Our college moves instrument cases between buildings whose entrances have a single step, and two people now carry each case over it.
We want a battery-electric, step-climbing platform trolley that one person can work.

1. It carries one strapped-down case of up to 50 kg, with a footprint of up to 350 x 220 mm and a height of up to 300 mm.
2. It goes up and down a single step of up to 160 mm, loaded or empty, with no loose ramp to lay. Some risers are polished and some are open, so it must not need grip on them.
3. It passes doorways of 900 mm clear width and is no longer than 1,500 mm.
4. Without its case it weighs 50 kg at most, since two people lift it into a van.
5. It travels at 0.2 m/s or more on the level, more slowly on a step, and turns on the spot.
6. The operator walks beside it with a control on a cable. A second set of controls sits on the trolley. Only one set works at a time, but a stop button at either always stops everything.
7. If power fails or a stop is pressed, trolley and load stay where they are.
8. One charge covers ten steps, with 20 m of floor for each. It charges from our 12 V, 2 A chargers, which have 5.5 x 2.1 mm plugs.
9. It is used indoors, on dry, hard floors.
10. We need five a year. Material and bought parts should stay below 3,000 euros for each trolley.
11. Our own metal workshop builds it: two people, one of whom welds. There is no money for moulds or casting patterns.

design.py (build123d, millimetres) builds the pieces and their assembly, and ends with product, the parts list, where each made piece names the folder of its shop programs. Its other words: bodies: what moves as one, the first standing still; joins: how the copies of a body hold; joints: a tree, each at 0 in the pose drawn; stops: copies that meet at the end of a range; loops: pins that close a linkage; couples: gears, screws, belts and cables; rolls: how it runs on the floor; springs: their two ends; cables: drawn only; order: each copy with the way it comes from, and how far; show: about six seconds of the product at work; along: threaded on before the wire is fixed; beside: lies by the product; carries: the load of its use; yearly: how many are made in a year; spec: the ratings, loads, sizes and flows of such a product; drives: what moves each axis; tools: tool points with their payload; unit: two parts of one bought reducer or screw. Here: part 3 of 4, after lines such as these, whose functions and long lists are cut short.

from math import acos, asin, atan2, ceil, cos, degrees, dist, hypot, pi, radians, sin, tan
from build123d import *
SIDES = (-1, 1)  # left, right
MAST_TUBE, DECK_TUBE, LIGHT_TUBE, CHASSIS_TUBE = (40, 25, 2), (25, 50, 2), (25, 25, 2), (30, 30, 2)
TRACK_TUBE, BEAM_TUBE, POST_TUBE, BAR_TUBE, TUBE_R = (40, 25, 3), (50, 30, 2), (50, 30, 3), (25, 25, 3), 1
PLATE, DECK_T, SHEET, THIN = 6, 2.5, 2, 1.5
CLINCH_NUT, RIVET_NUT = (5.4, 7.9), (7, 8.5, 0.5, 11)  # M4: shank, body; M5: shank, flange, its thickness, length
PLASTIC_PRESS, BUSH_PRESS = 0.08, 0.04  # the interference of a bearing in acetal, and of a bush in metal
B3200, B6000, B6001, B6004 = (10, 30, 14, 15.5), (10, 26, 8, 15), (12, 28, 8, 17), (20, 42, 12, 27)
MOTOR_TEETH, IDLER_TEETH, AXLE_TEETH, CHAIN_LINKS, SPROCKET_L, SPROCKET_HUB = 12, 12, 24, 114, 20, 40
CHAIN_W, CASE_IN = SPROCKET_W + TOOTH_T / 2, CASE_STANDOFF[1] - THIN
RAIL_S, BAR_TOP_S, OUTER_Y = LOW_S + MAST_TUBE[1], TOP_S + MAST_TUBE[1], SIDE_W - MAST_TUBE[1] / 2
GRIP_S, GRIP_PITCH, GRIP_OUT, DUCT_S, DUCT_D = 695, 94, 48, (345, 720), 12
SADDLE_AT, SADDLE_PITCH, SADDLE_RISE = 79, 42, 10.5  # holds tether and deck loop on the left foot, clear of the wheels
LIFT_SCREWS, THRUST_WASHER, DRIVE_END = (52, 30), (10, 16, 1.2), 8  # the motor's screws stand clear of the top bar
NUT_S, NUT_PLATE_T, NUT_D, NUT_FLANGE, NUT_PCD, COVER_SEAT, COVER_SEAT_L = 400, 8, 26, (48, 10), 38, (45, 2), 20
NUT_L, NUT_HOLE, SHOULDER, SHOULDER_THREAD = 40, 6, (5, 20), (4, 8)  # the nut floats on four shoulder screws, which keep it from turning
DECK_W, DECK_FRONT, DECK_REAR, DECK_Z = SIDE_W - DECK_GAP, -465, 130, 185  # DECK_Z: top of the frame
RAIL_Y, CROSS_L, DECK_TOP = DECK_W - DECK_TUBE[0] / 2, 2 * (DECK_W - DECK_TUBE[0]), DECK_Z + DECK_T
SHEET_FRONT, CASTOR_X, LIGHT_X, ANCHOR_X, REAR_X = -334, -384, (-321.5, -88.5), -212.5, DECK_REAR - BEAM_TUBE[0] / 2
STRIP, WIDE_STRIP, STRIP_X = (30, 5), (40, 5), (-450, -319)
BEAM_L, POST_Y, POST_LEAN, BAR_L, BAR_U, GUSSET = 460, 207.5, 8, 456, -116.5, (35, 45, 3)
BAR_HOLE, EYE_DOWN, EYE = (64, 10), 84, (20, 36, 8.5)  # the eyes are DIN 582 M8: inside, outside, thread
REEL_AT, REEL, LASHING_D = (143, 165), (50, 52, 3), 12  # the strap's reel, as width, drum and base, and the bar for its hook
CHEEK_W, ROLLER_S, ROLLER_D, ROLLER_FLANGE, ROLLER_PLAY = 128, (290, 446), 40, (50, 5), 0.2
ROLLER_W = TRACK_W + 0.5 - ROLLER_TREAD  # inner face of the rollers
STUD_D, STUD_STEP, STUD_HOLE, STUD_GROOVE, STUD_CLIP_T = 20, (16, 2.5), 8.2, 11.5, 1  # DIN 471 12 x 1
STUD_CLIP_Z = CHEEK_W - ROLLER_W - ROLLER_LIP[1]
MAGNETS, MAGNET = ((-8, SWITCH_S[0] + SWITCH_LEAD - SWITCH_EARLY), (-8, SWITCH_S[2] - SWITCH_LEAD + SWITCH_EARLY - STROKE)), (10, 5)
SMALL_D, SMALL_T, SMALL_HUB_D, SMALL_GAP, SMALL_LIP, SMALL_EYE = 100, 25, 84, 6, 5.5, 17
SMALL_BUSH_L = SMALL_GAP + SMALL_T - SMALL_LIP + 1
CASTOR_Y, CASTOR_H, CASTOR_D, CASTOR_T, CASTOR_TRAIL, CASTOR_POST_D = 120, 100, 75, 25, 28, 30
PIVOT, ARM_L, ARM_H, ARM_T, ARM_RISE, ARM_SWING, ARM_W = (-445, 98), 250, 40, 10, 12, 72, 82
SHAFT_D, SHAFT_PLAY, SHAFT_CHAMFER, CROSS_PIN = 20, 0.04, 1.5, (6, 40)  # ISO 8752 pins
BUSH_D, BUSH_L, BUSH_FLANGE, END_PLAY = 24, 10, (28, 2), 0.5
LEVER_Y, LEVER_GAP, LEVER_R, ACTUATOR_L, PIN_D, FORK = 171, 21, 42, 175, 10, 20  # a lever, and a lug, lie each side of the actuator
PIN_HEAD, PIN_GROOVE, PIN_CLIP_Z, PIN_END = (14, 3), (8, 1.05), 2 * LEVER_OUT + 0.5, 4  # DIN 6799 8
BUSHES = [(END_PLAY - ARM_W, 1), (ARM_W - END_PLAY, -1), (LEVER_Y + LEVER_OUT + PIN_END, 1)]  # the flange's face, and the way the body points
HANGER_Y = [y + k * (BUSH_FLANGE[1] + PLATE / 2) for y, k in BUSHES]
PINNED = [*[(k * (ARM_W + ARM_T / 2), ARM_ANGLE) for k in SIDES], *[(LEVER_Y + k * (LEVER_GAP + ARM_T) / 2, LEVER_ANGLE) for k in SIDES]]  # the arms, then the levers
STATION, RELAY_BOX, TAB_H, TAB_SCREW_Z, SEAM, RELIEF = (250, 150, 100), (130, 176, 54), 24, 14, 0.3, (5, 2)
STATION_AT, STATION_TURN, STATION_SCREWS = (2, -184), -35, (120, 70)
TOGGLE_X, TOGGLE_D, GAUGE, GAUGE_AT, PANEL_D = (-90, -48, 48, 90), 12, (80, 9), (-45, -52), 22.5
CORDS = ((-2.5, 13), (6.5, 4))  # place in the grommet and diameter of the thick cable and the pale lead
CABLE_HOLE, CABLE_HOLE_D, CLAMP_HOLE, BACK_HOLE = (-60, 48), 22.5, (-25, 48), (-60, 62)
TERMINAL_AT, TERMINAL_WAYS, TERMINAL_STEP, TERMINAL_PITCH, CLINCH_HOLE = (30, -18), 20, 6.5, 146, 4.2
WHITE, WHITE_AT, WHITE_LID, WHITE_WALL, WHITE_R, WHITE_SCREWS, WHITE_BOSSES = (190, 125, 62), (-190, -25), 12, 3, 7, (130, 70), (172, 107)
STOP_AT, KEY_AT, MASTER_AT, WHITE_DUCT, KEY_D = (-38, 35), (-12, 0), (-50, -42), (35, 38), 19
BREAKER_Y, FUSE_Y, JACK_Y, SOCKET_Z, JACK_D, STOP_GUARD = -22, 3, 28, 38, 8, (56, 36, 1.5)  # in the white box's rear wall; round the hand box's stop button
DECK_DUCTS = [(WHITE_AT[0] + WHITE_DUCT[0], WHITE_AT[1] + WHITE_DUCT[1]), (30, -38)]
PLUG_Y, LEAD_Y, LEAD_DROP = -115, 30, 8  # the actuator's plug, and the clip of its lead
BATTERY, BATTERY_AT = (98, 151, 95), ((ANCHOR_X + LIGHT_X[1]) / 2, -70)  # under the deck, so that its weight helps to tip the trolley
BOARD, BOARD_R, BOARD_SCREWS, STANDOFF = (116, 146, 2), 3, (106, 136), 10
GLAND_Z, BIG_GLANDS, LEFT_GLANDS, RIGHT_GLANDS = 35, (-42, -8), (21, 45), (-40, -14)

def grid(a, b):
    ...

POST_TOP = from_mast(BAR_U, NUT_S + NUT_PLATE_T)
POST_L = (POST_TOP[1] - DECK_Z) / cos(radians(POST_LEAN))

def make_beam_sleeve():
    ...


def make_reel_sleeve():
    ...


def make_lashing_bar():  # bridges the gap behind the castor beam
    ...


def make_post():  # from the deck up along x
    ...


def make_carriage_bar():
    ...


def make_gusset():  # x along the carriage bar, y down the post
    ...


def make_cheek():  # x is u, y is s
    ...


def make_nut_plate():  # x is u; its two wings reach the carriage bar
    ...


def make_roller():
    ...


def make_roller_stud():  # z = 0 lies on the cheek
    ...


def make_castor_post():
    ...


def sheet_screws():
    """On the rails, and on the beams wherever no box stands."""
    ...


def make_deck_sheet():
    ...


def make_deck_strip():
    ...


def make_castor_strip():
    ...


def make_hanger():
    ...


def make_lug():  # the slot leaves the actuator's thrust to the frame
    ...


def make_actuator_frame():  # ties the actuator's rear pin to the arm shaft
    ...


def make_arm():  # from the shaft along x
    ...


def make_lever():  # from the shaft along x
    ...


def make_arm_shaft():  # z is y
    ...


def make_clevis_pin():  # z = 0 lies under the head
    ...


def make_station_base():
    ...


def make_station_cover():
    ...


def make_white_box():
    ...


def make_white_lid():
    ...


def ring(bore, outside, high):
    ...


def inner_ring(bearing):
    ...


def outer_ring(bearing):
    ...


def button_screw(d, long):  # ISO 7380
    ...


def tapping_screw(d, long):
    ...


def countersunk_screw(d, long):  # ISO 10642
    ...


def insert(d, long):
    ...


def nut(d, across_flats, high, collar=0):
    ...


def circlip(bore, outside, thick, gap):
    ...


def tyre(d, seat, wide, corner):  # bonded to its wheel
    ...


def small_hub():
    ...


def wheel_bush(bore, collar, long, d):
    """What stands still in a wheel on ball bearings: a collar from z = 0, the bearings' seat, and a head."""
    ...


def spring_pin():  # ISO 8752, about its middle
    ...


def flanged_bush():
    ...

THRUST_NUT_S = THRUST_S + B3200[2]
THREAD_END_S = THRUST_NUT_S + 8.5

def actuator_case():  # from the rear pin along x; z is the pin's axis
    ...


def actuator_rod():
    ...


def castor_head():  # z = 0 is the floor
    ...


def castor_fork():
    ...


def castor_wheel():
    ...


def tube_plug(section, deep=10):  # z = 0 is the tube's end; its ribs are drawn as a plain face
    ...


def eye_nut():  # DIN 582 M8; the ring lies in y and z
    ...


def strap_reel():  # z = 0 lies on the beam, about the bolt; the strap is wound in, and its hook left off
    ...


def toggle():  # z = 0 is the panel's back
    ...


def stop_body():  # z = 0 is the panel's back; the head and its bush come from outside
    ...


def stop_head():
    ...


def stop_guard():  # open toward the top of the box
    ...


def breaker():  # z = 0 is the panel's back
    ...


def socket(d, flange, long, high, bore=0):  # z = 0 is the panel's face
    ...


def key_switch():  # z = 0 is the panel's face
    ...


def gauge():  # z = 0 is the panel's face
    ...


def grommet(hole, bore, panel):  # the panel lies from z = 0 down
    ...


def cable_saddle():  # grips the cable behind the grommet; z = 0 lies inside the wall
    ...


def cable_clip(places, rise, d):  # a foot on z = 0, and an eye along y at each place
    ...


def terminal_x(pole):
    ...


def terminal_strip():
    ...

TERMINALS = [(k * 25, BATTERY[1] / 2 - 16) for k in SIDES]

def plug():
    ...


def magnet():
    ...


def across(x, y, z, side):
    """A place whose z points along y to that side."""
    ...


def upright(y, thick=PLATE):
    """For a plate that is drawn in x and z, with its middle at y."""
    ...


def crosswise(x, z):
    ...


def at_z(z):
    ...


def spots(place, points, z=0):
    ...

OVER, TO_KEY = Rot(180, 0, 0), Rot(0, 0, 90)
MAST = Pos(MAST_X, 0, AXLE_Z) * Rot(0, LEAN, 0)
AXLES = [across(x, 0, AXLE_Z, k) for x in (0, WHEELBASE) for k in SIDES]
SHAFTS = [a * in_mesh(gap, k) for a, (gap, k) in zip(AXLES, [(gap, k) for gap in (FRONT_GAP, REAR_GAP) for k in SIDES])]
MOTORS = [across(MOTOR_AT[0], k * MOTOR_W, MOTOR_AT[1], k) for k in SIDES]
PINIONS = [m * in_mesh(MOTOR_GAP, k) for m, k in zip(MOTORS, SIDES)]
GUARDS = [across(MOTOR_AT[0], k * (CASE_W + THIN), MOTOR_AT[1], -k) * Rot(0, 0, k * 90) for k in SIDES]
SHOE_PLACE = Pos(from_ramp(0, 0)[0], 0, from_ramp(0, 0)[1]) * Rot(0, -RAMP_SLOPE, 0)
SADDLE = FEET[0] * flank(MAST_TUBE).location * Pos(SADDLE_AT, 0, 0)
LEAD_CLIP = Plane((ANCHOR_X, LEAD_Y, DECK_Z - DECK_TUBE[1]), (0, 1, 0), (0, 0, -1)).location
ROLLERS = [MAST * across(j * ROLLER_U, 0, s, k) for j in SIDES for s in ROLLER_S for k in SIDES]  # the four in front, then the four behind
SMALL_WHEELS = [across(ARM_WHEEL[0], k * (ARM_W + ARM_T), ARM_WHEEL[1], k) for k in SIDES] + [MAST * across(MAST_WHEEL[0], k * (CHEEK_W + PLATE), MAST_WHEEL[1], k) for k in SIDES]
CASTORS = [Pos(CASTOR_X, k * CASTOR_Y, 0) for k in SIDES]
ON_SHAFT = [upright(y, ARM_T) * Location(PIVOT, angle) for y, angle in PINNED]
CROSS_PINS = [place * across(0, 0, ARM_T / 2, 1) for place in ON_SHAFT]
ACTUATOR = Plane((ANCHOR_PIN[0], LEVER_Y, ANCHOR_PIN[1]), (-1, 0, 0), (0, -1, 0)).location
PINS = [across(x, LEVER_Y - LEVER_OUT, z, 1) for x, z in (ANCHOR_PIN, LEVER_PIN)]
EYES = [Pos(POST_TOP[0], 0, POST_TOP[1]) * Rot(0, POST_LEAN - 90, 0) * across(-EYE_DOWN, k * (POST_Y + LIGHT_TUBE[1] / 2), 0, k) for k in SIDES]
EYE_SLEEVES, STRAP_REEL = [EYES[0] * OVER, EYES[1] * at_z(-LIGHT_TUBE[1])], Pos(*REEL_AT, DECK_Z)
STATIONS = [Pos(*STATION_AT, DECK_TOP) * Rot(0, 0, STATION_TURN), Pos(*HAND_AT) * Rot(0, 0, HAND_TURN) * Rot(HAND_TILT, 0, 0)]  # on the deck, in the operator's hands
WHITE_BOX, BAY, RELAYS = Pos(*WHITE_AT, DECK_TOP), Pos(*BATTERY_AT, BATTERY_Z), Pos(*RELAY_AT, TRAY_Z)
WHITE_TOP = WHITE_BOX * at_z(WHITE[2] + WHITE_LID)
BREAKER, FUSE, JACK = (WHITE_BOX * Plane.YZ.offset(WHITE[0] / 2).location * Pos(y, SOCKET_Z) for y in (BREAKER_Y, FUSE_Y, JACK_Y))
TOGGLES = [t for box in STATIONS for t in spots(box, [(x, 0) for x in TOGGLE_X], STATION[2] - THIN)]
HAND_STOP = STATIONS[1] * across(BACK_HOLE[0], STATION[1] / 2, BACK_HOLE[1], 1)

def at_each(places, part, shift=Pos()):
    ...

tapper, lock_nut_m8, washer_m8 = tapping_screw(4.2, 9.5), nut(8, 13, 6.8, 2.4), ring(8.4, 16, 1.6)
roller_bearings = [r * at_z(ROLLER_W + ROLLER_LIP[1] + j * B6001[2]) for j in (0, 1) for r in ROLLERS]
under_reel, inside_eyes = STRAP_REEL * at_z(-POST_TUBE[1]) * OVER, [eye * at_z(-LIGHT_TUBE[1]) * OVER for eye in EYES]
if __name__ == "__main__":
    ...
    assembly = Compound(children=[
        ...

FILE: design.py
        *at_each([across(POST_TOP[0], k * POST_Y, POST_TOP[1], -1) for k in SIDES], make_post(), Rot(0, 0, 90 - POST_LEAN) * Pos(-POST_L, 0, 0)),  # Post
        *at_each(EYES, eye_nut()),  # Strap eye
        *at_each([*inside_eyes, under_reel], washer_m8),  # Lashing washer
        *at_each(inside_eyes, button_screw(8, 35), at_z(1.6)),  # Eye bolt
        STRAP_REEL * strap_reel(),  # Strap reel-1
        STRAP_REEL * OVER * make_reel_sleeve(),  # Reel sleeve-1
        STRAP_REEL * at_z(REEL[2]) * button_screw(8, 45),  # Reel bolt-1
        under_reel * at_z(1.6) * lock_nut_m8,  # Reel nut-1
        Plane.YZ.offset(CASTOR_X + TRACK_TUBE[0] / 2).location * Pos(REEL_AT[1], DECK_Z - TRACK_TUBE[1] / 2) * make_lashing_bar(),  # Lashing bar-1
        *at_each([Plane((x, k * RAIL_Y, DECK_Z - DECK_TUBE[1] / 2), (0, 1, 0), (j, 0, 0)).location for x, j in zip((DECK_FRONT, DECK_REAR), SIDES) for k in SIDES], tube_plug(DECK_TUBE)),  # Deck rail plug
        *at_each([across(DECK_REAR + POST_TUBE[0] / 2, k * BEAM_L / 2, DECK_Z - POST_TUBE[1] / 2, k) for k in SIDES], tube_plug(POST_TUBE)),  # Post beam plug
        *at_each([MAST * across(BAR_U, k * BAR_L / 2, NUT_S + NUT_PLATE_T + BAR_TUBE[1] / 2, k) for k in SIDES], tube_plug(BAR_TUBE)),  # Carriage bar plug
        MAST * crosswise(BAR_U, NUT_S + NUT_PLATE_T + BAR_TUBE[1] / 2) * make_carriage_bar(),  # Carriage bar-1
        *at_each([MAST * Plane((BAR_U, k * (POST_Y - LIGHT_TUBE[0] / 2), NUT_S + NUT_PLATE_T), (0, -k, 0), (k, 0, 0)).location for k in SIDES], make_gusset(), at_z(-GUSSET[2] / 2)),  # Gusset
        *at_each([MAST * upright(k * (CHEEK_W + PLATE / 2)) for k in SIDES], make_cheek()),  # Cheek
        MAST * at_z(NUT_S) * make_nut_plate(),  # Nut plate-1
        *at_each([MAST * across(u, -CHEEK_W, s, -1) for u, s in MAGNETS], magnet()),  # Magnet
        *at_each(ROLLERS, make_roller(), at_z(ROLLER_W)),  # Roller
        *at_each(ROLLERS, make_roller_stud(), at_z(CHEEK_W) * OVER),  # Roller stud
        *at_each(ROLLERS, button_screw(8, 20), at_z(CHEEK_W + PLATE)),  # Stud screw
        *at_each(roller_bearings, inner_ring(B6001)),  # Small bearing inner ring
        *at_each(roller_bearings, outer_ring(B6001)),  # Small bearing outer ring
        *at_each(ROLLERS, circlip(STUD_GROOVE, 15, STUD_CLIP_T, 2), at_z(CHEEK_W - STUD_CLIP_Z) * OVER),  # Stud circlip
        *at_each(SMALL_WHEELS, wheel_bush(8.1, SMALL_GAP, SMALL_BUSH_L, 16)),  # Wheel bush
        *at_each(SMALL_WHEELS, button_screw(8, 50), at_z(SMALL_BUSH_L)),  # Wheel bolt
        *at_each([w * at_z(-t) * OVER for w, t in zip(SMALL_WHEELS, (ARM_T, ARM_T, PLATE, PLATE))], lock_nut_m8),  # Stud nut
        *at_each(SMALL_WHEELS, small_hub(), at_z(SMALL_GAP)),  # Small hub
        *at_each(SMALL_WHEELS, tyre(SMALL_D, SMALL_HUB_D, SMALL_T, 5), at_z(SMALL_GAP)),  # Small tyre
        *at_each([upright(y) for y in HANGER_Y], make_hanger()),  # Hanger
        *at_each([upright(y, ARM_T) for y, _ in PINNED[2:]], make_lug()),  # Lug
        upright(LEVER_Y) * make_actuator_frame(),  # Actuator frame-1
        at_z(DECK_Z) * make_deck_sheet(),  # Deck sheet-1
        *at_each(spots(Pos(), sheet_screws(), DECK_TOP), tapper),  # Sheet screw
        *at_each([crosswise(x, z) for x, z in zip(STRIP_X, (DECK_Z, DECK_TOP))], make_deck_strip()),  # Deck strip
        *at_each([Pos(x, k * RAIL_Y, z + STRIP[1]) for x, z in zip(STRIP_X, (DECK_Z, DECK_TOP)) for k in SIDES], tapping_screw(4.2, 16)),  # Strip screw
        crosswise(CASTOR_X, DECK_Z) * make_castor_strip(),  # Castor strip-1
        *at_each(CASTORS, make_castor_post(), at_z(CASTOR_H)),  # Castor post
        *at_each(CASTORS, make_beam_sleeve(), at_z(DECK_Z) * OVER),  # Beam sleeve
        *at_each(CASTORS, button_screw(8, 45), at_z(DECK_Z + WIDE_STRIP[1])),  # Post bolt
        *at_each(CASTORS, castor_head()),  # Castor head
        *at_each(CASTORS, castor_fork()),  # Castor fork
        *at_each(CASTORS, castor_wheel(), across(CASTOR_TRAIL, 0, CASTOR_D / 2, 1)),  # Castor wheel
        across(PIVOT[0], 0, PIVOT[1], 1) * make_arm_shaft(),  # Arm shaft-1
        *at_each([across(PIVOT[0], y, PIVOT[1], k) for y, k in BUSHES], flanged_bush()),  # Hanger bush
        across(PIVOT[0], LEVER_Y - FORK / 2, PIVOT[1], 1) * ring(SHAFT_D, BUSH_D + BUSH_PRESS, FORK),  # Frame bush-1
        *at_each(ON_SHAFT[:2], make_arm()),  # Arm
        *at_each(ON_SHAFT[2:], make_lever()),  # Lever
        *at_each(CROSS_PINS, spring_pin()),  # Cross pin
        ACTUATOR * actuator_case(),  # Actuator-1
        ACTUATOR * actuator_rod(),  # Actuator rod-1
        *at_each(PINS, make_clevis_pin()),  # Clevis pin
        *at_each(PINS, circlip(PIN_GROOVE[0], 16, 1, 7), at_z(PIN_CLIP_Z) * Rot(0, 0, -90)),  # Pin clip
        LEAD_CLIP * cable_clip([0], LEAD_DROP, 5),  # Lead clip-1
        Pos(CASTOR_X + MAST_TUBE[0] / 2, PLUG_Y, DECK_Z - 17) * plug(),  # Actuator plug-1
        *at_each(STATIONS, make_station_base()),  # Station base
        *at_each(STATIONS, make_station_cover()),  # Station cover
        *at_each(spots(STATIONS[0], grid(*STATION_SCREWS), THIN) + spots(WHITE_BOX, grid(*WHITE_SCREWS), WHITE_WALL), tapper),  # Box screw
        *at_each(TOGGLES, toggle()),  # Toggle
        WHITE_TOP * Pos(*MASTER_AT, -WHITE_WALL) * toggle(),  # Master switch-1
        *at_each([t * at_z(THIN) for t in TOGGLES] + [WHITE_TOP * Pos(*MASTER_AT), BREAKER, FUSE * at_z(-WHITE_WALL) * OVER], nut(TOGGLE_D, 14, 2.5)),  # Toggle nut
        *at_each(STATIONS, gauge(), Pos(*GAUGE_AT, STATION[2])),  # Battery gauge
        *at_each([*[s * across(CABLE_HOLE[0], -STATION[1] / 2, CABLE_HOLE[1], -1) for s in STATIONS], STATIONS[0] * across(BACK_HOLE[0], STATION[1] / 2, BACK_HOLE[1], 1)], grommet(PANEL_D, 19, THIN)),  # Box grommet
        *at_each(spots(Pos(), DECK_DUCTS, DECK_TOP), grommet(PANEL_D, 17, DECK_T)),  # Deck grommet
        *at_each(STATIONS, cable_saddle(), across(CLAMP_HOLE[0], THIN - STATION[1] / 2, CLAMP_HOLE[1], 1)),  # Cable clamp
        *at_each(STATIONS, tapper, across(CLAMP_HOLE[0], -STATION[1] / 2, CLAMP_HOLE[1], -1)),  # Clamp screw
        *at_each(STATIONS, terminal_strip(), Pos(*TERMINAL_AT, STANDOFF)),  # Terminal strip
        WHITE_BOX * make_white_box(),  # White box-1
        WHITE_BOX * at_z(WHITE[2]) * make_white_lid(),  # White lid-1
        *at_each(spots(WHITE_BOX, grid(*WHITE_BOSSES), WHITE[2]), insert(3, 6)),  # Insert
        *at_each(spots(WHITE_TOP, grid(*WHITE_BOSSES), -0.1), countersunk_screw(3, 20)),  # Lid screw
        *at_each([WHITE_TOP * Pos(*STOP_AT), HAND_STOP * at_z(STOP_GUARD[2])], stop_head()),  # Stop button
        HAND_STOP * stop_guard(),  # Stop guard-1
        *at_each([WHITE_TOP * Pos(*STOP_AT, -WHITE_WALL), HAND_STOP * at_z(-THIN)], stop_body()),  # Stop contact block
        WHITE_TOP * Pos(*KEY_AT) * key_switch(),  # Key switch-1
        WHITE_TOP * Pos(*KEY_AT, -WHITE_WALL) * OVER * nut(KEY_D, 22, 3),  # Key switch nut-1
        BREAKER * at_z(-WHITE_WALL) * breaker(),  # Breaker-1
        FUSE * socket(TOGGLE_D, 15, 32, 10),  # Charge fuse-1
        JACK * socket(JACK_D, 10, 13, 2, 5.6),  # Charge socket-1
        JACK * at_z(-WHITE_WALL) * OVER * nut(JACK_D, 13, 4),  # Charge socket nut-1
    ])


# ================================================================ product
def n(name, *numbers):
    return [f"{name}-{k}" for k in numbers]


def run(name, first, last):
    return n(name, *range(first, last + 1))


def each(number, *names):
    return [f"{name}-{number}" for name in names]


def point(place, x=0, y=0, z=0):
    return [round(v, 3) for v in (place * Pos(x, y, z)).position]


def way(place, x=0, y=0, z=1):
    return [round(v, 6) for v in (place * Pos(x, y, z)).position - place.position]


def made(material, finish="aluminium", **more):
    return {"material": material, "finish": finish, **more}


def bought(name, finish=None, grams=None, **more):
    return {"bought": name, **({"finish": finish} if finish else {}), **({"grams": grams} if grams else {}), **more}


def thread(d, pitch, a, b, male=False):
    return {"male": male, "d": d, "pitch": pitch, "from": list(a), "to": list(b)}


def put(copies, side=None, travel=60, **more):
    return {"put": [copies] if isinstance(copies, str) else copies, **({"from": side, "travel": travel} if side else {}), **more}


def group(name, *steps):
    return {"group": name, "steps": list(steps)}


def hinge(name, on, place, **more):
    return {"name": name, "type": "hinge", "on": on, "moves": name, "at": point(place), "axis": way(place), **more}


def back(v):
    return [-c for c in v]


ALLOY, BENDING = "aluminium 6061-T6", "aluminium 5052-H32"  # 6061 keeps 115 MPa beside a weld
GREY, DARK = "#a9b3bd paint", "#8e9092 paint"
DRIVE_UNIT = "planetary gear motor 12 V 72 W, 8 N m at 50 rpm, square flange, spring brake with hand release"
LIFT_UNIT = "worm gear motor 12 V 72 W, 39:1, 4 N m at 100 rpm, hollow shaft, hexagon for a hand crank"
SCREW_SET = "lead screw Tr16x4 with bronze flange nut, ends machined"
ACTUATOR_UNIT = "linear actuator 12 V 72 W, 4000 N at 5 mm/s, 50 mm stroke, self-locking, with end switches"
CASTOR_UNIT, STOP_UNIT = "swivel castor 75 mm, 60 kg, M10 stem", "emergency stop button 22 mm, latching, 2 NC, 10 A"
WHEEL_UNIT = "drive wheel 200x50, 100 kg, solid rubber bonded to a PP centre, steel hub with bore 20 and keyway"
SMALL_UNIT = "wheel 100x25, 70 kg, rubber bonded to a PP centre, on sealed ball bearings, bush for M8"
IDLER_UNIT = "idler sprocket 06B-1, 12 teeth, on sealed ball bearings, bush tapped M8"
THRUST_UNIT = "double-row angular contact ball bearing 3200 2RS, 10 x 30 x 14"

MADE = {
    "Side plate": made(ALLOY, DARK), "Front tube": made(ALLOY, DARK), "Tray tube": made(ALLOY, DARK), "Motor plate": made(ALLOY, DARK),
    "Bearing housing": made(ALLOY), "Axle": made("steel C45", "steel"), "Axle spacer": made("free-cutting steel 11SMnPb30", "zinc steel"),
    "Chain hood": made("PETG", "#4a4c50 plastic"), "Chain case": made(BENDING, DARK), "Chain lid": made(BENDING, DARK), "Chain rim": made(BENDING, DARK), "Case post": made(ALLOY),
    "Battery tray": made(BENDING, "black paint"), "Battery strap": made(BENDING, "black paint"), "Battery pad": made("foam", "black foam"),
    "Relay base": made(BENDING, GREY), "Relay cover": made(BENDING, GREY), "Relay board": made("FR4", "green"),
    "Lower bar": made(ALLOY), "Top bar": made(ALLOY), "Left rail": made(ALLOY), "Right rail": made(ALLOY), "Stay sleeve": made(ALLOY), "Foot sleeve": made(ALLOY), "Inner rail": made(ALLOY), "Mast foot": made(ALLOY),
    "Foot boss": made(ALLOY), "Thrust housing": made(ALLOY), "Foot block": made(ALLOY),
    "Deck rail": made(ALLOY), "Deck beam": made(ALLOY), "Rear beam": made(ALLOY), "Deck rib": made(ALLOY), "Castor beam": made(ALLOY), "Post beam": made(ALLOY),
    "Post": made(ALLOY), "Carriage bar": made(ALLOY), "Gusset": made(ALLOY), "Cheek": made(ALLOY), "Nut plate": made(ALLOY),
    "Roller": made("acetal (POM)", "#c8c8c4 plastic"), "Roller stud": made(ALLOY), "Cover seat": made(ALLOY), "Lashing bar": made(ALLOY), "Reel sleeve": made(ALLOY),
    "Hanger": made(ALLOY), "Lug": made(ALLOY), "Deck sheet": made(ALLOY), "Deck strip": made(ALLOY), "Castor strip": made(ALLOY), "Castor post": made(ALLOY), "Beam sleeve": made(ALLOY),
    "Arm shaft": made("steel C45", "steel"), "Arm": made(ALLOY), "Actuator frame": made("structural steel S355", "zinc steel"), "Lever": made("structural steel S355", "zinc steel"), "Clevis pin": made("steel C45", "zinc steel"),
    "Station base": made(BENDING, GREY), "Station cover": made(BENDING, GREY),
    "White box": made("PETG", "white plastic"), "White lid": made("PETG", "white plastic"),
    "Step ramp": made(ALLOY, DARK), "Ramp shoe": made("HDPE", "black plastic"),
}
BOUGHT = {
    **{f"{name} {half} ring": bought(f"BEARING {size}") for name, size in (("Axle bearing", 6004), ("Foot bearing", 6000), ("Small bearing", 6001)) for half in ("inner", "outer")},
    "Thrust bearing inner ring": bought(THRUST_UNIT, "steel", 12, material="bearing steel 100Cr6"), "Thrust bearing outer ring": bought(THRUST_UNIT, "steel", 39, material="bearing steel 100Cr6"),
    "Housing screw": bought("ISO7380 M5x16"), "Motor screw": bought("ISO4762 M5x12"), "End screw": bought("ISO7380 M8x16"), "Stud screw": bought("ISO7380 M8x20"),
    "Set screw": bought("ISO4026 M5x6"), "Board screw": bought("ISO7380 M3x8"), "Standoff": bought("STANDOFF M3x10"), "Case standoff": bought("STANDOFF M4x30"), "Chain lid screw": bought("ISO7380 M4x8"),
    "Guard insert": bought("INSERT M4x8"), "Guard screw": bought("ISO7380 M4x12"), "Case screw": bought("ISO7380 M8x80"), "Cover screw": bought("ISO7380 M4x6"), "Cover nut": bought("CLINCH M4"),
    "Foot bolt": bought("ISO4017 M10x55"), "Tension bolt": bought("ISO4017 M8x25"), "Eye bolt": bought("ISO7380 M8x35"), "Wheel bolt": bought("ISO7380 M8x50"),
    **{name: bought("ISO7380 M8x45") for name in ("Stay bolt", "Post bolt", "Reel bolt")},
    **{name: bought("ISO7089 M8") for name in ("Stay washer", "Tension washer", "Lashing washer")},
    **{name: bought("ISO7040 M8") for name in ("Stay nut", "Stud nut", "Reel nut")},
    "Grip screw": bought("ISO7380 M6x12"), "Thrust housing screw": bought("ISO7380 M6x12"), "Lift motor screw": bought("ISO4762 M5x35"),
    "Foot block screw": bought("ISO7380 M5x12"), "Pin clip": bought("DIN6799 8"),
    "Shoe bolt": bought("ISO7380 M5x25"), "Shoe washer": bought("ISO7089 M5"), "Shoe nut": bought("ISO7040 M5"),
    **{name: bought("TAPPING 4.2x9.5") for name in ("Relay box screw", "Saddle screw", "Sheet screw", "Box screw", "Clamp screw")},
    "Strap screw": bought("ISO7380 M5x12"), "Strip screw": bought("TAPPING 4.2x16"), "Switch screw": bought("TAPPING 2.9x13"), "Lid screw": bought("ISO10642 M3x20"), "Insert": bought("INSERT M3x6"),
    "Charge socket": bought("JACK 5.5x2.1"), "Charge socket nut": bought("ISO4035 M8x1"),
    "Deck buffer": bought("FOOT 20x20"), "Top buffer": bought("FOOT 20x12"), "Magnet": bought("MAGNET 10x5"),
    "Axle circlip": bought("circlip DIN 472 42x1.75", "blackened steel", material="spring steel", flexible=True),
    "Thrust circlip": bought("circlip DIN 472 30x1.2", "blackened steel", material="spring steel", flexible=True),
    "Stud circlip": bought("circlip DIN 471 12x1", "blackened steel", material="spring steel", flexible=True),
    "Thrust nut": bought("self-locking shaft nut GUK M10x0.75", "zinc steel", material="mild steel S235", threads=[thread(10, 0.75, (0, 0, 0), (0, 0, 7.6))]),
    "Rivet nut": bought("rivet nut M5, small head", "zinc steel", material="mild steel S235", threads=[thread(5, 0.8, (0, 0, RIVET_NUT[2]), (0, 0, -RIVET_NUT[3]))]),
    "Long key": bought("parallel key DIN 6885 A 6x6x32", "steel", material="steel C45"), "Short key": bought("parallel key DIN 6885 A 6x6x16", "steel", material="steel C45"),
    "End washer": bought("washer DIN 440 R 9", "blackened steel", material="mild steel S235"), "Thrust washer": bought("support washer DIN 988 S10x16x1.2", "steel", material="spring steel"),
    "Cross pin": bought("spring pin ISO 8752 6x40", "blackened steel", material="spring steel"),
    "Hanger bush": bought("oil-filled flanged bush 20x24x10, flange 28x2", "bronze", material="sintered bronze"), "Frame bush": bought("oil-filled bush 20x24x20", "bronze", material="sintered bronze"),
    "Idler sprocket": bought(IDLER_UNIT, "blackened steel", material="steel C45"),
    "Idler bush": bought(IDLER_UNIT, "zinc steel", material="steel C45", threads=[thread(8, 1.25, (0, 0, 0), (0, 0, CASE_IN / 2 + 7))]),
    "Axle sprocket": bought("sprocket 06B-1, 24 teeth, bore 20 with keyway", "blackened steel", material="steel C45"),
    "Motor sprocket": bought("sprocket 06B-1, 12 teeth, bore 12 with keyway and set screw", "blackened steel", material="steel C45", threads=[thread(5, 0.8, (12.5, 0, 7), (6, 0, 7))]),
    "Drive chain": bought(f"roller chain 06B-1, {CHAIN_LINKS} links with joining link", "blackened steel", 445, material="steel C45"),
    "Tyre": bought(WHEEL_UNIT, "#5c5650 rubber", material="rubber NR"), "Wheel disc": bought(WHEEL_UNIT, "#f6e9a0 plastic", material="PP"), "Wheel hub": bought(WHEEL_UNIT, "blackened steel", material="mild steel S235"),
    "Small tyre": bought(SMALL_UNIT, "#8a8480 rubber", material="rubber NR"), "Small hub": bought(SMALL_UNIT, "#b4c2da plastic", material="PP"), "Wheel bush": bought(SMALL_UNIT, "zinc steel", material="mild steel S235"),
    "Drive gearhead": bought(DRIVE_UNIT, "aluminium", 780),
    "Drive motor": bought(DRIVE_UNIT, "#5f8055 paint", 650), "Drive brake": bought(DRIVE_UNIT, "black plastic", 300), "Drive shaft": bought(DRIVE_UNIT, "steel", 50),
    "Lift gearhead": bought(LIFT_UNIT, "aluminium", 555, threads=[thread(5, 0.8, (x, y, 0), (x, y, 13)) for x, y in grid(*LIFT_SCREWS)]),
    "Lift motor": bought(LIFT_UNIT, "#4f6e38 paint", 750), "Lift brush cap": bought(LIFT_UNIT, "black paint", 350), "Lift hub": bought(LIFT_UNIT, "steel", 45), "Lift crank stub": bought(LIFT_UNIT, "steel", 5),
    "Lead screw": bought(SCREW_SET, "steel", 775, material="steel C45", threads=[thread(10, 0.75, (0, 0, THREAD_END_S), (0, 0, THRUST_NUT_S - 1), True)]),
    "Lead nut": bought(SCREW_SET, "bronze", 220, material="phosphor bronze"),
    "Ball washer": bought("spherical washer DIN 6319 C 17, hardened", "blackened steel", material="steel C45"), "Ball seat": bought("conical seat DIN 6319 D 19, hardened", "blackened steel", material="steel C45"),
    "Nut screw": bought("shoulder screw ISO 7379 5x20, M4, 12.9", "blackened steel", material="steel C45", threads=[thread(SHOULDER_THREAD[0], 0.7, (0, 0, 0), (0, 0, -SHOULDER_THREAD[1]), True)]),
    "Screw cover": bought("telescopic spiral spring cover 20-450-50", "#34363a paint", 200, material="spring steel"),
    "Actuator": bought(ACTUATOR_UNIT, "aluminium", 950), "Actuator rod": bought(ACTUATOR_UNIT, "chrome", 130),
    "Castor head": bought(CASTOR_UNIT, "zinc steel", 80, threads=[thread(10, 1.5, (0, 0, CASTOR_H + 18), (0, 0, CASTOR_H), True)]),
    "Castor fork": bought(CASTOR_UNIT, "zinc steel", 130), "Castor wheel": bought(CASTOR_UNIT, "#9a948c plastic", 90),
    "Grip": bought("bridge handle 94 mm, M6 inserts", "black plastic", 45, material="PA6", threads=[thread(6, 1, (k * GRIP_PITCH / 2, 0, 0), (k * GRIP_PITCH / 2, 0, 13)) for k in SIDES]),
    "Strap eye": bought("eye nut DIN 582 M8, 140 kg", "blackened steel", material="steel C45", threads=[thread(8, 1.25, (0, 0, 0), (0, 0, EYE[2]))]),
    "Strap reel": bought("bolt-on retractable ratchet strap 25 mm x 1.8 m, 250 daN, with hook", "black paint", 330, material="mild steel S235"),
    **{f"{tube} plug": bought(f"ribbed end plug for tube {w} x {h} x {wall}", "#9a9ea2 plastic", material="PP")
       for tube, (w, h, wall) in (("Top bar", MAST_TUBE), ("Deck rail", DECK_TUBE), ("Post beam", POST_TUBE), ("Carriage bar", BAR_TUBE))},
    "Star knob": bought("star knob 42 mm, M10 bush", "black plastic", 35, material="PA6", threads=[thread(10, 1.5, (0, 0, 0), (0, 0, 19))]),
    "Battery": bought("sealed lead-acid battery 12 V 12 Ah", "#2b2527 plastic", 3600, material="ABS"),
    "Limit switch": bought("reed limit switch, change-over, 30 V 0.5 A", "black plastic", 10),
    "Toggle": bought("toggle switch (on)-off-(on), 12 V 10 A, M12 bush", "chrome", 25, threads=[thread(TOGGLE_D, 1, (0, 0, 11), (0, 0, 0), True)]),
    "Master switch": bought("toggle switch on-off, 12 V 50 A, M12 bush", "chrome", 35, threads=[thread(TOGGLE_D, 1, (0, 0, 11), (0, 0, 0), True)]),
    "Toggle nut": bought("panel nut M12x1", "chrome", 1.1, threads=[thread(TOGGLE_D, 1, (0, 0, 0), (0, 0, 2.5))]),
    "Stop button": bought(STOP_UNIT, "#d2303a plastic", 20, threads=[thread(22, 1, (0, 0, -15), (0, 0, 0), True)]),
    "Stop contact block": bought("contact block with ring nut for a 22 mm button, 2 NC, 10 A", "black plastic", 30, threads=[thread(22, 1, (0, 0, 0), (0, 0, -16))]),
    "Key switch": bought("key switch 19 mm, on-off-on, 12 V 4 A, with key", "chrome", 45, threads=[thread(KEY_D, 1, (0, 0, -16), (0, 0, 0), True)]),
    "Key switch nut": bought("panel nut M19x1", "chrome", 4, threads=[thread(KEY_D, 1, (0, 0, 0), (0, 0, 3))]),
    "Battery gauge": bought("LED bar battery gauge 12 V 0.2 W, press-in", "#2a2224 plastic", 15, material="ABS"),
    "Terminal strip": bought(f"terminal strip, {TERMINAL_WAYS} ways, 32 A", "white plastic", 60, material="PA6"),
    "Stop guard": bought("protective collar for a 22 mm mushroom head", "#a9b3bd plastic", material="PA6"),
    "Breaker": bought("thermal circuit breaker 30 A, push to reset, M12 bush", "black plastic", 20, threads=[thread(TOGGLE_D, 1, (0, 0, 11), (0, 0, 0), True)]),
    "Charge fuse": bought("panel fuse holder M12 with fuse 3.15 A", "black plastic", 8, threads=[thread(TOGGLE_D, 1, (0, 0, -8), (0, 0, 0), True)]),
    "Cable saddle": bought("double cable saddle for 13 mm", "black plastic", material="PA6"), "Lead clip": bought("self-adhesive cable clip for 5 mm", "black plastic", material="PA6"),
    "Cable clamp": bought("cable clamp for 13 and 4 mm", "black plastic", 4, material="PA6"), "Actuator plug": bought("keyed 2-pole plug and socket 10 A, self-adhesive base", "black plastic", 15, material="PA6"),
    "Box grommet": bought("grommet 22.5 x 19 x 1.5", "#70767c rubber", material="rubber EPDM"), "Deck grommet": bought("grommet 22.5 x 17 x 2.5", "black rubber", material="rubber EPDM"),
    "Rail grommet": bought("grommet 12 x 9 x 2", "black rubber", material="rubber EPDM"),
    "Large gland": bought("cable gland M20x1.5 for 7 to 13 mm", "black plastic", 10, material="PA6", threads=[thread(20, 1.5, (0, 0, -9), (0, 0, 0), True)]),
    "Small gland": bought("cable gland M12x1.5 for 3 to 6.5 mm", "black plastic", 4, material="PA6", threads=[thread(12, 1.5, (0, 0, -9), (0, 0, 0), True)]),
    "Large gland nut": bought("gland locknut M20x1.5", "black plastic", 2, material="PA6", threads=[thread(20, 1.5, (0, 0, 0), (0, 0, 5))]),
    "Small gland nut": bought("gland locknut M12x1.5", "black plastic", 1, material="PA6", threads=[thread(12, 1.5, (0, 0, 0), (0, 0, 5))]),
}

HANDS = ("left", "right")
WHEEL_NAMES = [f"{hand} {end} wheel" for end in ("front", "rear") for hand in HANDS]
SMALL_NAMES = [f"{hand} {end} wheel" for end in ("arm", "mast") for hand in HANDS]
IDLER_NAMES = [f"{hand} {end}" for end in ("rear idler", "front idler", "tensioner") for hand in HANDS]
RAILS = each(1, "Left rail", "Right rail") + n("Inner rail", 1, 2)
CROSS_MEMBERS = each(1, "Castor beam", "Deck beam", "Rear beam") + n("Deck rib", 1, 2)
X, Y, Z = [1, 0, 0], [0, 1, 0], [0, 0, 1]
U, S = way(MAST, 1, 0, 0), way(MAST)


def wheel_copies(k):
    copies = each(k, "Axle", "Short key", "Long key", "Axle sprocket", "Wheel hub", "Wheel disc", "Tyre")
    return copies + [c for name in ("Axle bearing inner ring", "Axle spacer", "End washer", "End screw") for c in n(name, k, k + 4)]


def stud_copies(k):
    return each(k, "Wheel bush", "Wheel bolt", "Stud nut")


def station_copies(k):
    return [*each(k, "Station base", "Station cover", "Battery gauge", "Box grommet", "Cable clamp", "Clamp screw", "Terminal strip"),
            *[c for name in ("Toggle", "Toggle nut", "Cover screw", "Cover nut") for c in run(name, 4 * k - 3, 4 * k)], *[c for name in ("Standoff", "Board screw") for c in n(name, 2 * k + 3, 2 * k + 4)]]


DECK = [*[c for name in ("Deck rail", "Deck rib", "Post", "Gusset", "Cheek", "Magnet", "Deck strip", "Castor post", "Post bolt", "Castor head", "Deck grommet",
                            "Lug", "Beam sleeve", "Strap eye", "Eye bolt", "Post beam plug", "Carriage bar plug", "Rivet nut", "Strap screw") for c in n(name, 1, 2)],
        *each(1, "Deck beam", "Rear beam", "Castor beam", "Post beam", "Carriage bar", "Nut plate", "Cover seat", "Actuator frame", "Frame bush", "Lead clip", "Deck sheet", "Castor strip", "Lead nut", "Ball washer", "Ball seat",
              "Actuator plug", "Clevis pin", "Pin clip", "Battery", "Battery tray", "Battery strap", "Battery pad", "Strap reel", "Reel sleeve", "Reel bolt", "Reel nut", "Lashing bar",
              "White box", "White lid", "Master switch", "Stop button", "Stop contact block", "Key switch", "Key switch nut", "Breaker", "Charge fuse", "Charge socket", "Charge socket nut"),
        *[c for name in ("Roller stud", "Stud screw", "Stud circlip", "Box screw") for c in run(name, 1, 8)], *run("Small bearing inner ring", 1, 16),
        *[c for name in ("Nut screw", "Strip screw", "Lid screw", "Insert", "Deck rail plug") for c in run(name, 1, 4)],
        *[c for name in ("Hanger", "Hanger bush", "Lashing washer") for c in run(name, 1, 3)], *run("Sheet screw", 1, len(sheet_screws())),
        *stud_copies(3), *stud_copies(4), *station_copies(1), *n("Stay sleeve", 3, 4), "Box grommet-3", *run("Toggle nut", 9, 11)]


def welds(copy, others):
    return [[copy, other, "weld"] for other in others]


# Every weld is a TIG fillet. All machine screws in tapped metal go in with medium thread locker, but only those that turn with a shaft are listed
JOINS = [
    *[w for plate in n("Side plate", 1, 2) for w in welds(plate, each(1, "Front tube", "Tray tube"))], *welds("Tray tube-1", [*n("Motor plate", 1, 2), "Step ramp-1"]),
    *[[*each(k, "Chain rim", "Chain lid"), "weld"] for k in (1, 2)], *welds("Battery strap-1", ["Battery tray-1"]),
    *[w for bar in ("Lower bar-1", "Top bar-1") for w in welds(bar, RAILS)], *welds("Lower bar-1", n("Mast foot", 1, 2)),
    *[w for rail in n("Deck rail", 1, 2) for w in welds(rail, CROSS_MEMBERS)], *welds("Lashing bar-1", ["Castor beam-1", "Deck rib-1"]),
    *welds("Castor beam-1", run("Hanger", 1, 3)), *welds("Deck beam-1", n("Lug", 1, 2)), *welds("Post beam-1", ["Rear beam-1", *n("Post", 1, 2), *n("Cheek", 1, 2)]),
    *welds("Nut plate-1", ["Carriage bar-1", "Cover seat-1", *n("Cheek", 1, 2)]), *welds("Carriage bar-1", n("Post", 1, 2) + n("Gusset", 1, 2)), *[[*each(k, "Post", "Gusset"), "weld"] for k in (1, 2)],
    *[[f"Axle bearing inner ring-{k + j}", f"Axle-{k}", "press"] for k in range(1, 5) for j in (0, 4)],
    *[[*each(k, "Axle circlip", "Bearing housing"), "snap"] for k in range(1, 5)], ["Thrust circlip-1", "Thrust housing-1", "snap"],
    *[[f"Small bearing outer ring-{k + j}", f"Roller-{k}", "press"] for k in range(1, 9) for j in (0, 8)],  # a roller is also captive, between its lip and the rail
    *[[*each(k, "Stud circlip", "Roller stud"), "snap"] for k in range(1, 9)],
    *[[*each(k, "Hanger bush", "Hanger"), "press"] for k in (1, 2, 3)], ["Frame bush-1", "Actuator frame-1", "press"],
    *[[f"Cross pin-{k}", piece, "press"] for k, hub in enumerate(n("Arm", 1, 2) + n("Lever", 1, 2), 1) for piece in (hub, "Arm shaft-1")],
    *[[f"Case standoff-{k + 1}", f"Chain case-{k // 4 + 1}", "press"] for k in range(8)], ["Rivet nut-1", "Deck beam-1", "crimp"], ["Rivet nut-2", "Deck rib-2", "crimp"],
    ["Foot bearing inner ring-1", "Lead screw-1", "glue"], *[[f"End screw-{k + j}", f"Axle-{k}", "glue"] for k in range(1, 5) for j in (0, 4)],  # retaining compound and thread locker
    *[[f"Deck buffer-{k}", "Front tube-1", "glue"] for k in (1, 2)], *[[f"Top buffer-{k}", "Top bar-1", "glue"] for k in (1, 2)], *[[f"Magnet-{k}", "Cheek-1", "glue"] for k in (1, 2)],
    *[[c, piece, "press"] for c, piece in zip(run("Insert", 1, 4) + run("Guard insert", 1, 4), ["White box-1"] * 4 + n("Chain hood", 1, 1, 2, 2))],  # melted in

    ["Battery pad-1", "Deck sheet-1", "glue"], ["Actuator plug-1", "Castor beam-1", "glue"], ["Lead clip-1", "Deck beam-1", "glue"],
    *[[f"Cover nut-{k + 1}", (*n("Station base", 1, 2), "Relay base-1")[k // 4], "press"] for k in range(12)],
    *[[c, base, "press"] for c, base in zip(run("Standoff", 1, 8), ["Relay base-1"] * 4 + ["Station base-1"] * 2 + ["Station base-2"] * 2)],
    *[[*each(k, "Battery gauge", "Station cover"), "press"] for k in (1, 2)],  # it has moulded snap ribs
    *[[*each(k, "Pin clip", "Clevis pin"), "snap"] for k in (1, 2)],
    *[[c, base, "snap"] for c, base in zip(run("Box grommet", 1, 3), n("Station base", 1, 2, 1))],
    *[[f"Deck grommet-{k}", "Deck sheet-1", "snap"] for k in (1, 2)], *[[f"Rail grommet-{k}", "Left rail-1", "snap"] for k in (1, 2)],
    *[[f"{tube} plug-{k}", f"{tube}-1", "press"] for tube in ("Top bar", "Post beam", "Carriage bar") for k in (1, 2)], *[[f"Deck rail plug-{k + j}", f"Deck rail-{k}", "press"] for k in (1, 2) for j in (0, 2)],
]


def bearing(name, k):
    return each(k, f"{name} inner ring", f"{name} outer ring")


def axle_unit(k):
    """A stub axle with its bearings, in its housing."""
    out = way(AXLES[k - 1])
    return [group(f"axle {k}", put(f"Axle-{k}"), put(bearing("Axle bearing", k), back(out), 70), put(bearing("Axle bearing", k + 4), out, 80),
                  put(f"Bearing housing-{k}", out, 120), put(f"Axle circlip-{k}", back(out), 70)),
            put(f"@axle {k}", back(out), 75), put(run("Housing screw", 4 * k - 3, 4 * k), out, 25), put(f"Axle spacer-{k}", back(out), 60), put(f"Short key-{k}", way(SHAFTS[k - 1], 0, 1, 0), 8)]


def sprockets(k):
    inward = back(way(AXLES[k - 1]))
    return [put(f"Axle sprocket-{k}", inward, 45), put(f"End washer-{k}", inward, 10), put(f"End screw-{k}", inward, 25)]


def drive_motor(k):
    """The motor goes in with its sprocket on, then the tensioner."""
    out = way(MOTORS[k - 1])
    return [group(f"motor {k}", put(each(k, "Drive gearhead", "Drive motor", "Drive brake", "Drive shaft")), put(f"Motor sprocket-{k}", out, 25), put(f"Set screw-{k}", way(PINIONS[k - 1], 0, 1, 0), 15)),
            put(f"@motor {k}", path=[[-25 * c for c in out], [0, 0, 120]]),
            *[put(n("Motor screw", 4 * k + j - 2, 4 * k + j - 1), path=[[-20 * c for c in out], [40 * j, 0, 0]]) for j in SIDES],
            put(each(k + 4, "Idler bush", "Idler sprocket"), Z, 30), put(f"Tension washer-{k}", back(out), 10), put(f"Tension bolt-{k}", back(out), 30)]


def chain_case(k):
    out = way(MOTORS[k - 1])
    return [group(f"chain case {k}", put(f"Chain case-{k}"), put(run("Case standoff", 4 * k - 3, 4 * k), out, 35)), put(f"@chain case {k}", path=[[-19 * c for c in out], [0, 0, -120]]),
            put(n("Case post", k, k + 2), back(Z), 60), *[put(each(j, "Idler bush", "Idler sprocket"), back(out), 30) for j in (k, k + 2)], put(n("Case screw", k, k + 2), out, 85)]


def chain_guard(k):
    inward, screws = way(GUARDS[k - 1]), (2 * k - 1, 2 * k)
    return [group(f"chain lid {k}", put(f"Chain lid-{k}"), put(f"Chain rim-{k}", back(inward), 30)), put(f"@chain lid {k}", inward, 40), put(run("Chain lid screw", 4 * k - 3, 4 * k), inward, 15),
            group(f"chain hood {k}", put(f"Chain hood-{k}"), put(n("Guard insert", *screws), inward, 12)), put(f"@chain hood {k}", Z, 150), put(n("Guard screw", *screws), inward, 20)]


def main_wheel(k):
    out = way(AXLES[k - 1])
    return [put(f"Axle spacer-{k + 4}", out), put(f"Long key-{k}", way(SHAFTS[k - 1], 0, 1, 0), 8), put(each(k, "Wheel hub", "Wheel disc", "Tyre"), out), put(f"End washer-{k + 4}", out, 20), put(f"End screw-{k + 4}", out, 30)]


def roller_unit(k):
    out = way(ROLLERS[k - 1])
    return [group(f"roller {k}", put(f"Roller-{k}"), put(bearing("Small bearing", k), out, 30), put(bearing("Small bearing", k + 8), out, 30), put(f"Roller stud-{k}", out, 35), put(f"Stud circlip-{k}", back(out), 15)),
            put(f"@roller {k}", U if k > 4 else back(out), 50), put(f"Stud screw-{k}", out, 25)]


def small_wheel(k):
    out = way(SMALL_WHEELS[k - 1])
    return [put(each(k, "Wheel bush", "Small hub", "Small tyre"), out, 25), put(f"Wheel bolt-{k}", out, 55), put(f"Stud nut-{k}", back(out), 20)]


def cover_nuts(first, along):
    return [put(n("Cover nut", first, first + 1), along, 5), put(n("Cover nut", first + 2, first + 3), back(along), 5)]


def station(k):
    """The steps for a control box's base, and for its cover."""
    up, rear, along = way(STATIONS[k - 1]), way(STATIONS[k - 1], 0, 1, 0), way(STATIONS[k - 1], 1, 0, 0)
    base = group(f"station base {k}", put(f"Station base-{k}"), put(n("Standoff", 2 * k + 3, 2 * k + 4), back(up), 15), *cover_nuts(4 * k - 3, along), put(f"Terminal strip-{k}", up, 100), put(n("Board screw", 2 * k + 3, 2 * k + 4), up, 20),
                 put(f"Box grommet-{k}", back(rear), 15), put(f"Cable clamp-{k}", rear, 20), put(f"Clamp screw-{k}", back(rear), 20),
                 *([put("Box grommet-3", rear, 15)] if k == 1 else [put("Stop contact block-2", up, 80), put("Stop guard-1", rear, 10), put("Stop button-2", rear, 55)]))
    cover = [group(f"station cover {k}", put(f"Station cover-{k}"), put(run("Toggle", 4 * k - 3, 4 * k), back(up), 50), put(run("Toggle nut", 4 * k - 3, 4 * k), up, 40), put(f"Battery gauge-{k}", up, 25)),
             put(f"@station cover {k}", up, 110), put(n("Cover screw", 4 * k - 3, 4 * k - 2), back(along), 15), put(n("Cover screw", 4 * k - 1, 4 * k), along, 15)]
    return base, cover


def for_each(steps, numbers):
    return [step for k in numbers for step in steps(k)]


ORDER = [
    # the chassis, welded, with its drives
    put("Side plate-1"), put(each(1, "Front tube", "Tray tube"), Y), put("Side plate-2", Y), put(n("Motor plate", 1, 2), Z), put("Step ramp-1", back(Z), 30),
    *for_each(axle_unit, range(1, 5)), *for_each(chain_case, (1, 2)), *for_each(sprockets, range(1, 5)), *for_each(drive_motor, (1, 2)),
    put(n("Drive chain", 1, 2), in_place="opened"), *for_each(chain_guard, (1, 2)), put(n("Deck buffer", 1, 2), Z, 30),
    put("Ramp shoe-1", back(way(SHOE_PLACE)), 25), put(n("Shoe washer", 1, 2), back(Y), 10), put(n("Shoe bolt", 1, 2), back(Y), 30), put(n("Shoe washer", 3, 4), Y, 10), put(n("Shoe nut", 1, 2), Y, 15),
    # the relay box
    group("relay box", put("Relay base-1"), put(run("Standoff", 1, 4), back(Z), 15), *cover_nuts(9, X),
          put(n("Large gland", 1, 2) + n("Small gland", 1, 2), back(Y), 15), put(n("Large gland nut", 1, 2) + n("Small gland nut", 1, 2), Y, 12),
          put(n("Small gland", 3, 4), Y, 15), put(n("Small gland nut", 3, 4), back(Y), 12)),
    put("@relay box", Z), put(n("Relay box screw", 1, 2), Z, 20), put("Relay board-1", Z), put(run("Board screw", 1, 4), Z, 20),
    put("Relay cover-1", Z), put(n("Cover screw", 9, 10), back(X), 15), put(n("Cover screw", 11, 12), X, 15),
    # the mast, welded
    group("mast", put("Lower bar-1"), put(RAILS, S), put("Top bar-1", S), put(n("Mast foot", 1, 2), back(S)),
          put("Foot sleeve-1", back(Y), 30), put("Foot sleeve-2", Y, 30), put("Cable saddle-1", way(SADDLE), 10), put("Saddle screw-1", way(SADDLE), 15),
          put(n("Top buffer", 1, 2), back(S), 20), put(n("Rail grommet", 1, 2), U, 15), put(run("Limit switch", 1, 3), back(Y), 20), put(run("Switch screw", 1, 6), back(Y), 20),
          *[step for k, out in ((1, back(Y)), (2, Y)) for step in (put(f"Top bar plug-{k}", out, 15), put(f"Grip-{k}", out), put(n("Grip screw", 2 * k - 1, 2 * k), back(out), 45))]),
    put("@mast", S, 300),
    *[step for k, out in ((1, back(Y)), (2, Y)) for step in (put(f"Foot boss-{k}", out, 20), put(f"Star knob-{k}", Z), put(f"Foot bolt-{k}", out),
                                                             put(f"Stay bolt-{k}", out), put(f"Stay sleeve-{k}", back(out), 45), put(f"Stay washer-{k}", back(out), 20), put(f"Stay nut-{k}", back(out), 20))],
    # the deck and its carriage, welded, with arms, castors and battery
    group("deck", put("Deck rail-1"), put(CROSS_MEMBERS, Y), put("Deck rail-2", Y), put("Post beam-1", X), put(run("Hanger", 1, 3), back(X)), put(n("Lug", 1, 2), back(X), 20), put("Lashing bar-1", Z, 30),
          put(n("Cheek", 1, 2) + n("Post", 1, 2), Z), put("Nut plate-1", back(U), 180), put(each(1, "Carriage bar", "Cover seat"), S), put(n("Gusset", 1, 2), back(U)),
          put(n("Deck rail plug", 1, 2), back(X), 15), put(n("Deck rail plug", 3, 4), X, 15), put(n("Rivet nut", 1, 2), back(Z), 15), put(n("Stay sleeve", 3, 4), back(Y), 30),
          *[step for k, out in ((1, back(Y)), (2, Y)) for step in (put(each(k, "Post beam plug", "Carriage bar plug"), out, 15), put(f"Lashing washer-{k}", back(out), 10),
                                                                   put(f"Eye bolt-{k}", back(out), 40), put(f"Strap eye-{k}", out, 15))],
          put("Reel sleeve-1", Z, 35), put("Strap reel-1", Z, 20), put("Reel bolt-1", Z, 55), put("Lashing washer-3", back(Z), 15), put("Reel nut-1", back(Z), 15),
          put(n("Magnet", 1, 2), Y, 15), *[put(c, back(S), 50) for c in each(1, "Ball seat", "Ball washer", "Lead nut")], put(run("Nut screw", 1, 4), back(S), 35), *for_each(roller_unit, range(1, 5)),
          put(n("Hanger bush", 1, 3), back(Y), 20), put("Hanger bush-2", Y, 20), put(n("Arm", 1, 2), back(X)), put(n("Lever", 1, 2), back(Z), 80),
          group("actuator unit", put("Actuator frame-1"), put("Frame bush-1", back(Y), 20), put(["Actuator-1", "Actuator rod-1"], Z, 40)),
          put("@actuator unit", back(Z), 90), put("Arm shaft-1", back(Y), 310), *[put(f"Cross pin-{k}", way(pin), 45) for k, pin in enumerate(CROSS_PINS, 1)],
          put(n("Clevis pin", 1, 2), back(Y), 50), put(n("Pin clip", 1, 2), back(Z), 14), put("Lead clip-1", back(Z), 10),
          put(n("Beam sleeve", 1, 2), Z, 30), put("Castor strip-1", Z), put(n("Castor post", 1, 2), back(Z)), put(n("Post bolt", 1, 2), Z),
          *[put(each(k, "Castor head", "Castor fork", "Castor wheel"), back(Z), 30) for k in (1, 2)], put("Actuator plug-1", Z, 30),
          put("Deck sheet-1", Z, 30), put(run("Sheet screw", 1, len(sheet_screws())), Z, 20), put(n("Deck strip", 1, 2), Z, 30), put(run("Strip screw", 1, 4), Z, 25), put(n("Deck grommet", 1, 2), Z, 15),
          put("Battery pad-1", back(Z), 60), put("Battery-1", back(Z), 110), group("battery strap", put("Battery strap-1"), put("Battery tray-1", Z, 100)), put("@battery strap", back(Z), 100), put(n("Strap screw", 1, 2), back(Z), 20)),
    put("@deck", path=[[60 * c for c in S], [-400 * c for c in U]]), *for_each(roller_unit, range(5, 9)),
    # the screw is wound down through the nut by its flat; then its foot and its motor go on
    put("Screw cover-1", U),
    group("lift screw", put("Lead screw-1"), put("Thrust washer-1", S, 55),
          group("thrust bearing", put("Thrust housing-1"), put(bearing("Thrust bearing", 1), S, 30), put("Thrust circlip-1", S, 20)), put("@thrust bearing", S, 60), put("Thrust nut-1", S, 50)),
    put("@lift screw", S, 625), put(n("Thrust housing screw", 1, 2), back(S), 45),
    put(bearing("Foot bearing", 1), back(S), 15), put("Foot block-1", back(S), 15), put(n("Foot block screw", 1, 2), S, 45),
    put(each(1, "Lift gearhead", "Lift motor", "Lift brush cap", "Lift crank stub", "Lift hub"), S), put(run("Lift motor screw", 1, 4), back(S), 40),
    # boxes and wheels
    station(1)[0], put("@station base 1", Z), put(run("Box screw", 1, 4), Z, 20), *station(1)[1],
    group("white box", put("White box-1"), put(run("Insert", 1, 4), Z, 10), put("Breaker-1", back(X), 20),
          put(["Toggle nut-10", "Charge fuse-1", "Charge socket-1"], X, 35), put(["Toggle nut-11", "Charge socket nut-1"], back(X), 35)),
    put("@white box", Z), put(run("Box screw", 5, 8), Z, 80),
    group("white lid", put("White lid-1"), put(["Stop contact block-1", "Master switch-1"], back(Z), 45), put(["Stop button-1", "Key switch-1", "Toggle nut-9"], Z, 45), put("Key switch nut-1", back(Z), 40)),
    put("@white lid", Z), put(run("Lid screw", 1, 4), Z, 30),
    *for_each(small_wheel, range(1, 5)), *for_each(main_wheel, range(1, 5)),
    group("hand box", *station(2)[0]["steps"], *station(2)[1]), put("@hand box", Z),
]


def stop(body, place, at, heading):
    """A point of a cable and its heading there, both in the place's own frame."""
    return [body, point(place, *at), way(place, *Vector(heading).normalized())]


def smooth(body, before, points, after):
    """Free points of a cable between two stops; each heads from its one neighbour to the other."""
    row = [Vector(p) for p in (before[1], *points, after[1])]
    bodies = [body] * len(points) if isinstance(body, str) else body
    return [before, *[stop(b, WORLD, tuple(p), (q - p).normalized() + (p - o).normalized()) for b, o, p, q in zip(bodies, row, row[1:], row[2:])], after]


def cable(d, finish, *stops):
    return {"d": d, "finish": finish, "through": list(stops)}


def into_relay_box(x, side, inside=74, outside=22):
    """Through a gland in the box's left (-1) or right (1) wall."""
    return [stop("chassis", RELAYS, (x, side * y, GLAND_Z), (0, -side, 0)) for y in (RELAY_BOX[1] / 2 + outside, inside)]


def board_plug(x, y, heading=(0, 0, -1)):
    return stop("chassis", RELAYS, (x, y, STANDOFF + BOARD[2] + 2), heading)


def out_of_station(k, shift):
    """From behind the cable clamp out through the grommet."""
    return [stop(STATION_BODY[k], STATIONS[k], (CABLE_HOLE[0] + shift, y - STATION[1] / 2, CABLE_HOLE[1]), (0, -1, 0)) for y in (24, -4)]


def terminal(k, pole, row=1):
    return stop(STATION_BODY[k], STATIONS[k], (TERMINAL_AT[0] + terminal_x(pole), TERMINAL_AT[1] + 4.5 * row, STANDOFF + 12), (0, 0, 1))


def reverse(*stops):
    return [[body, at, back(heading)] for body, at, heading in reversed(stops)]


def station_wires(k):
    body, box = STATION_BODY[k], STATIONS[k]
    return [*[cable(3, "blue plastic", terminal(k, 10 + 2 * j), stop(body, box, (x, 0, STATION[2] - THIN - 30), (0, 0, 1))) for j, x in enumerate(TOGGLE_X)],
            *[cable(2, colour, terminal(k, pole, -1), stop(body, box, (GAUGE_AT[0] + x, GAUGE_AT[1], STATION[2] - 16), (0, 0, 1))) for colour, pole, x in (("red plastic", 4, 8), ("black plastic", 5, 24))],
            cable(4, "grey plastic", terminal(k, 11, -1), stop(body, box, (-30, -18, CABLE_HOLE[1] - 2), back(X)), out_of_station(k, THICK)[0])]


def under_deck(a, b):
    """From the deck box out through its back, and down through the deck; a and b are the place in the grommets."""
    return [stop("deck", STATIONS[0], (BACK_HOLE[0] + a, y, BACK_HOLE[1] + b), (0, 1, 0)) for y in (STATION[1] / 2 - 8, STATION[1] / 2 + 4)] + [
        stop("deck", Pos(*DECK_DUCTS[1]) * Rot(0, 0, STATION_TURN), (a, b, z), (0, 0, -1)) for z in (DECK_TOP + 4, DECK_Z - 6)]


def into_white_box(a, b):
    return [stop("deck", Pos(*DECK_DUCTS[0]), (a, b, z), Z) for z in (DECK_Z - 5, DECK_TOP + 5)]


def on_deck(at, heading, place=Pos()):
    return stop("deck", place, at, heading)


def battery_pole(k, heading=Y):
    return on_deck((TERMINALS[k][0], TERMINALS[k][1] + 4, BATTERY[2] + 4), heading, BAY)


WORLD, STATION_BODY, BLACK, PALE = Pos(), ("deck", "chassis"), "#303032 rubber", "#e8e0d8 plastic"
THICK, SLIM = (shift for shift, _ in CORDS)
LIFT_DUCT = [stop("chassis", MAST, (u, -OUTER_Y, s), heading) for u, s, heading in (
    (26, DUCT_S[1], (-1, 0, 0)), (15, DUCT_S[1], (-1, 0, 0)), (-10, DUCT_S[1] - 25, (0, 0, -1)), (-10, DUCT_S[0] + 25, (0, 0, -1)), (15, DUCT_S[0], (1, 0, 0)), (26, DUCT_S[0], (1, 0, 0)))]
SADDLE_EYES = [[stop("chassis", WORLD, (x, y + j * 7, z), Y) for j in SIDES] for x, y, z in (point(SADDLE, k * SADDLE_PITCH / 2, 0, SADDLE_RISE) for k in SIDES)]
# Tether and deck loop, before and after the saddle
TETHER = [(345, -585, 925), (311, -540, 725), (314, -480, 532), (298, -420, 394), (252, -372, 316)], [(234, -248, 300), (273, -234, 313), (328, -254, 305), (353, -263, 270), (355, -246, 227)]
LOOP = ([(-146, -300, 205), (-151, -362, 150), (-101, -410, 80), (-5, -430, 38), (123, -430, 28), (195, -420, 72), (217, -402, 156), (207, -362, 228)],
        [(214, -248, 265), (251, -234, 287), (306, -257, 292), (348, -274, 252), (370, -253, 219)])
STOP_LEAD = [(-138, -306, 208), (-143, -369, 154), (-96, -417, 87), (-4, -436, 47), (119, -436, 37), (186, -426, 77), (207, -408, 156), (232, -392, 228), (280, -400, 285), (305, -428, 390), (322, -486, 530), (319, -547, 723), (353, -592, 923)]
MOTOR_LEADS = [(326, -22, 250), (316, 26, 244), (332, 56, 222)], [(340, 60, 246), (372, 54, 220)]
LIFT_LEAD, LIMIT_LEAD = [(357, -272, 403), (362, -215, 361), (382, -200, 285), (404, -224, 227)], [(346, -140, 335), (398, -175, 276), (427, -218, 225)]
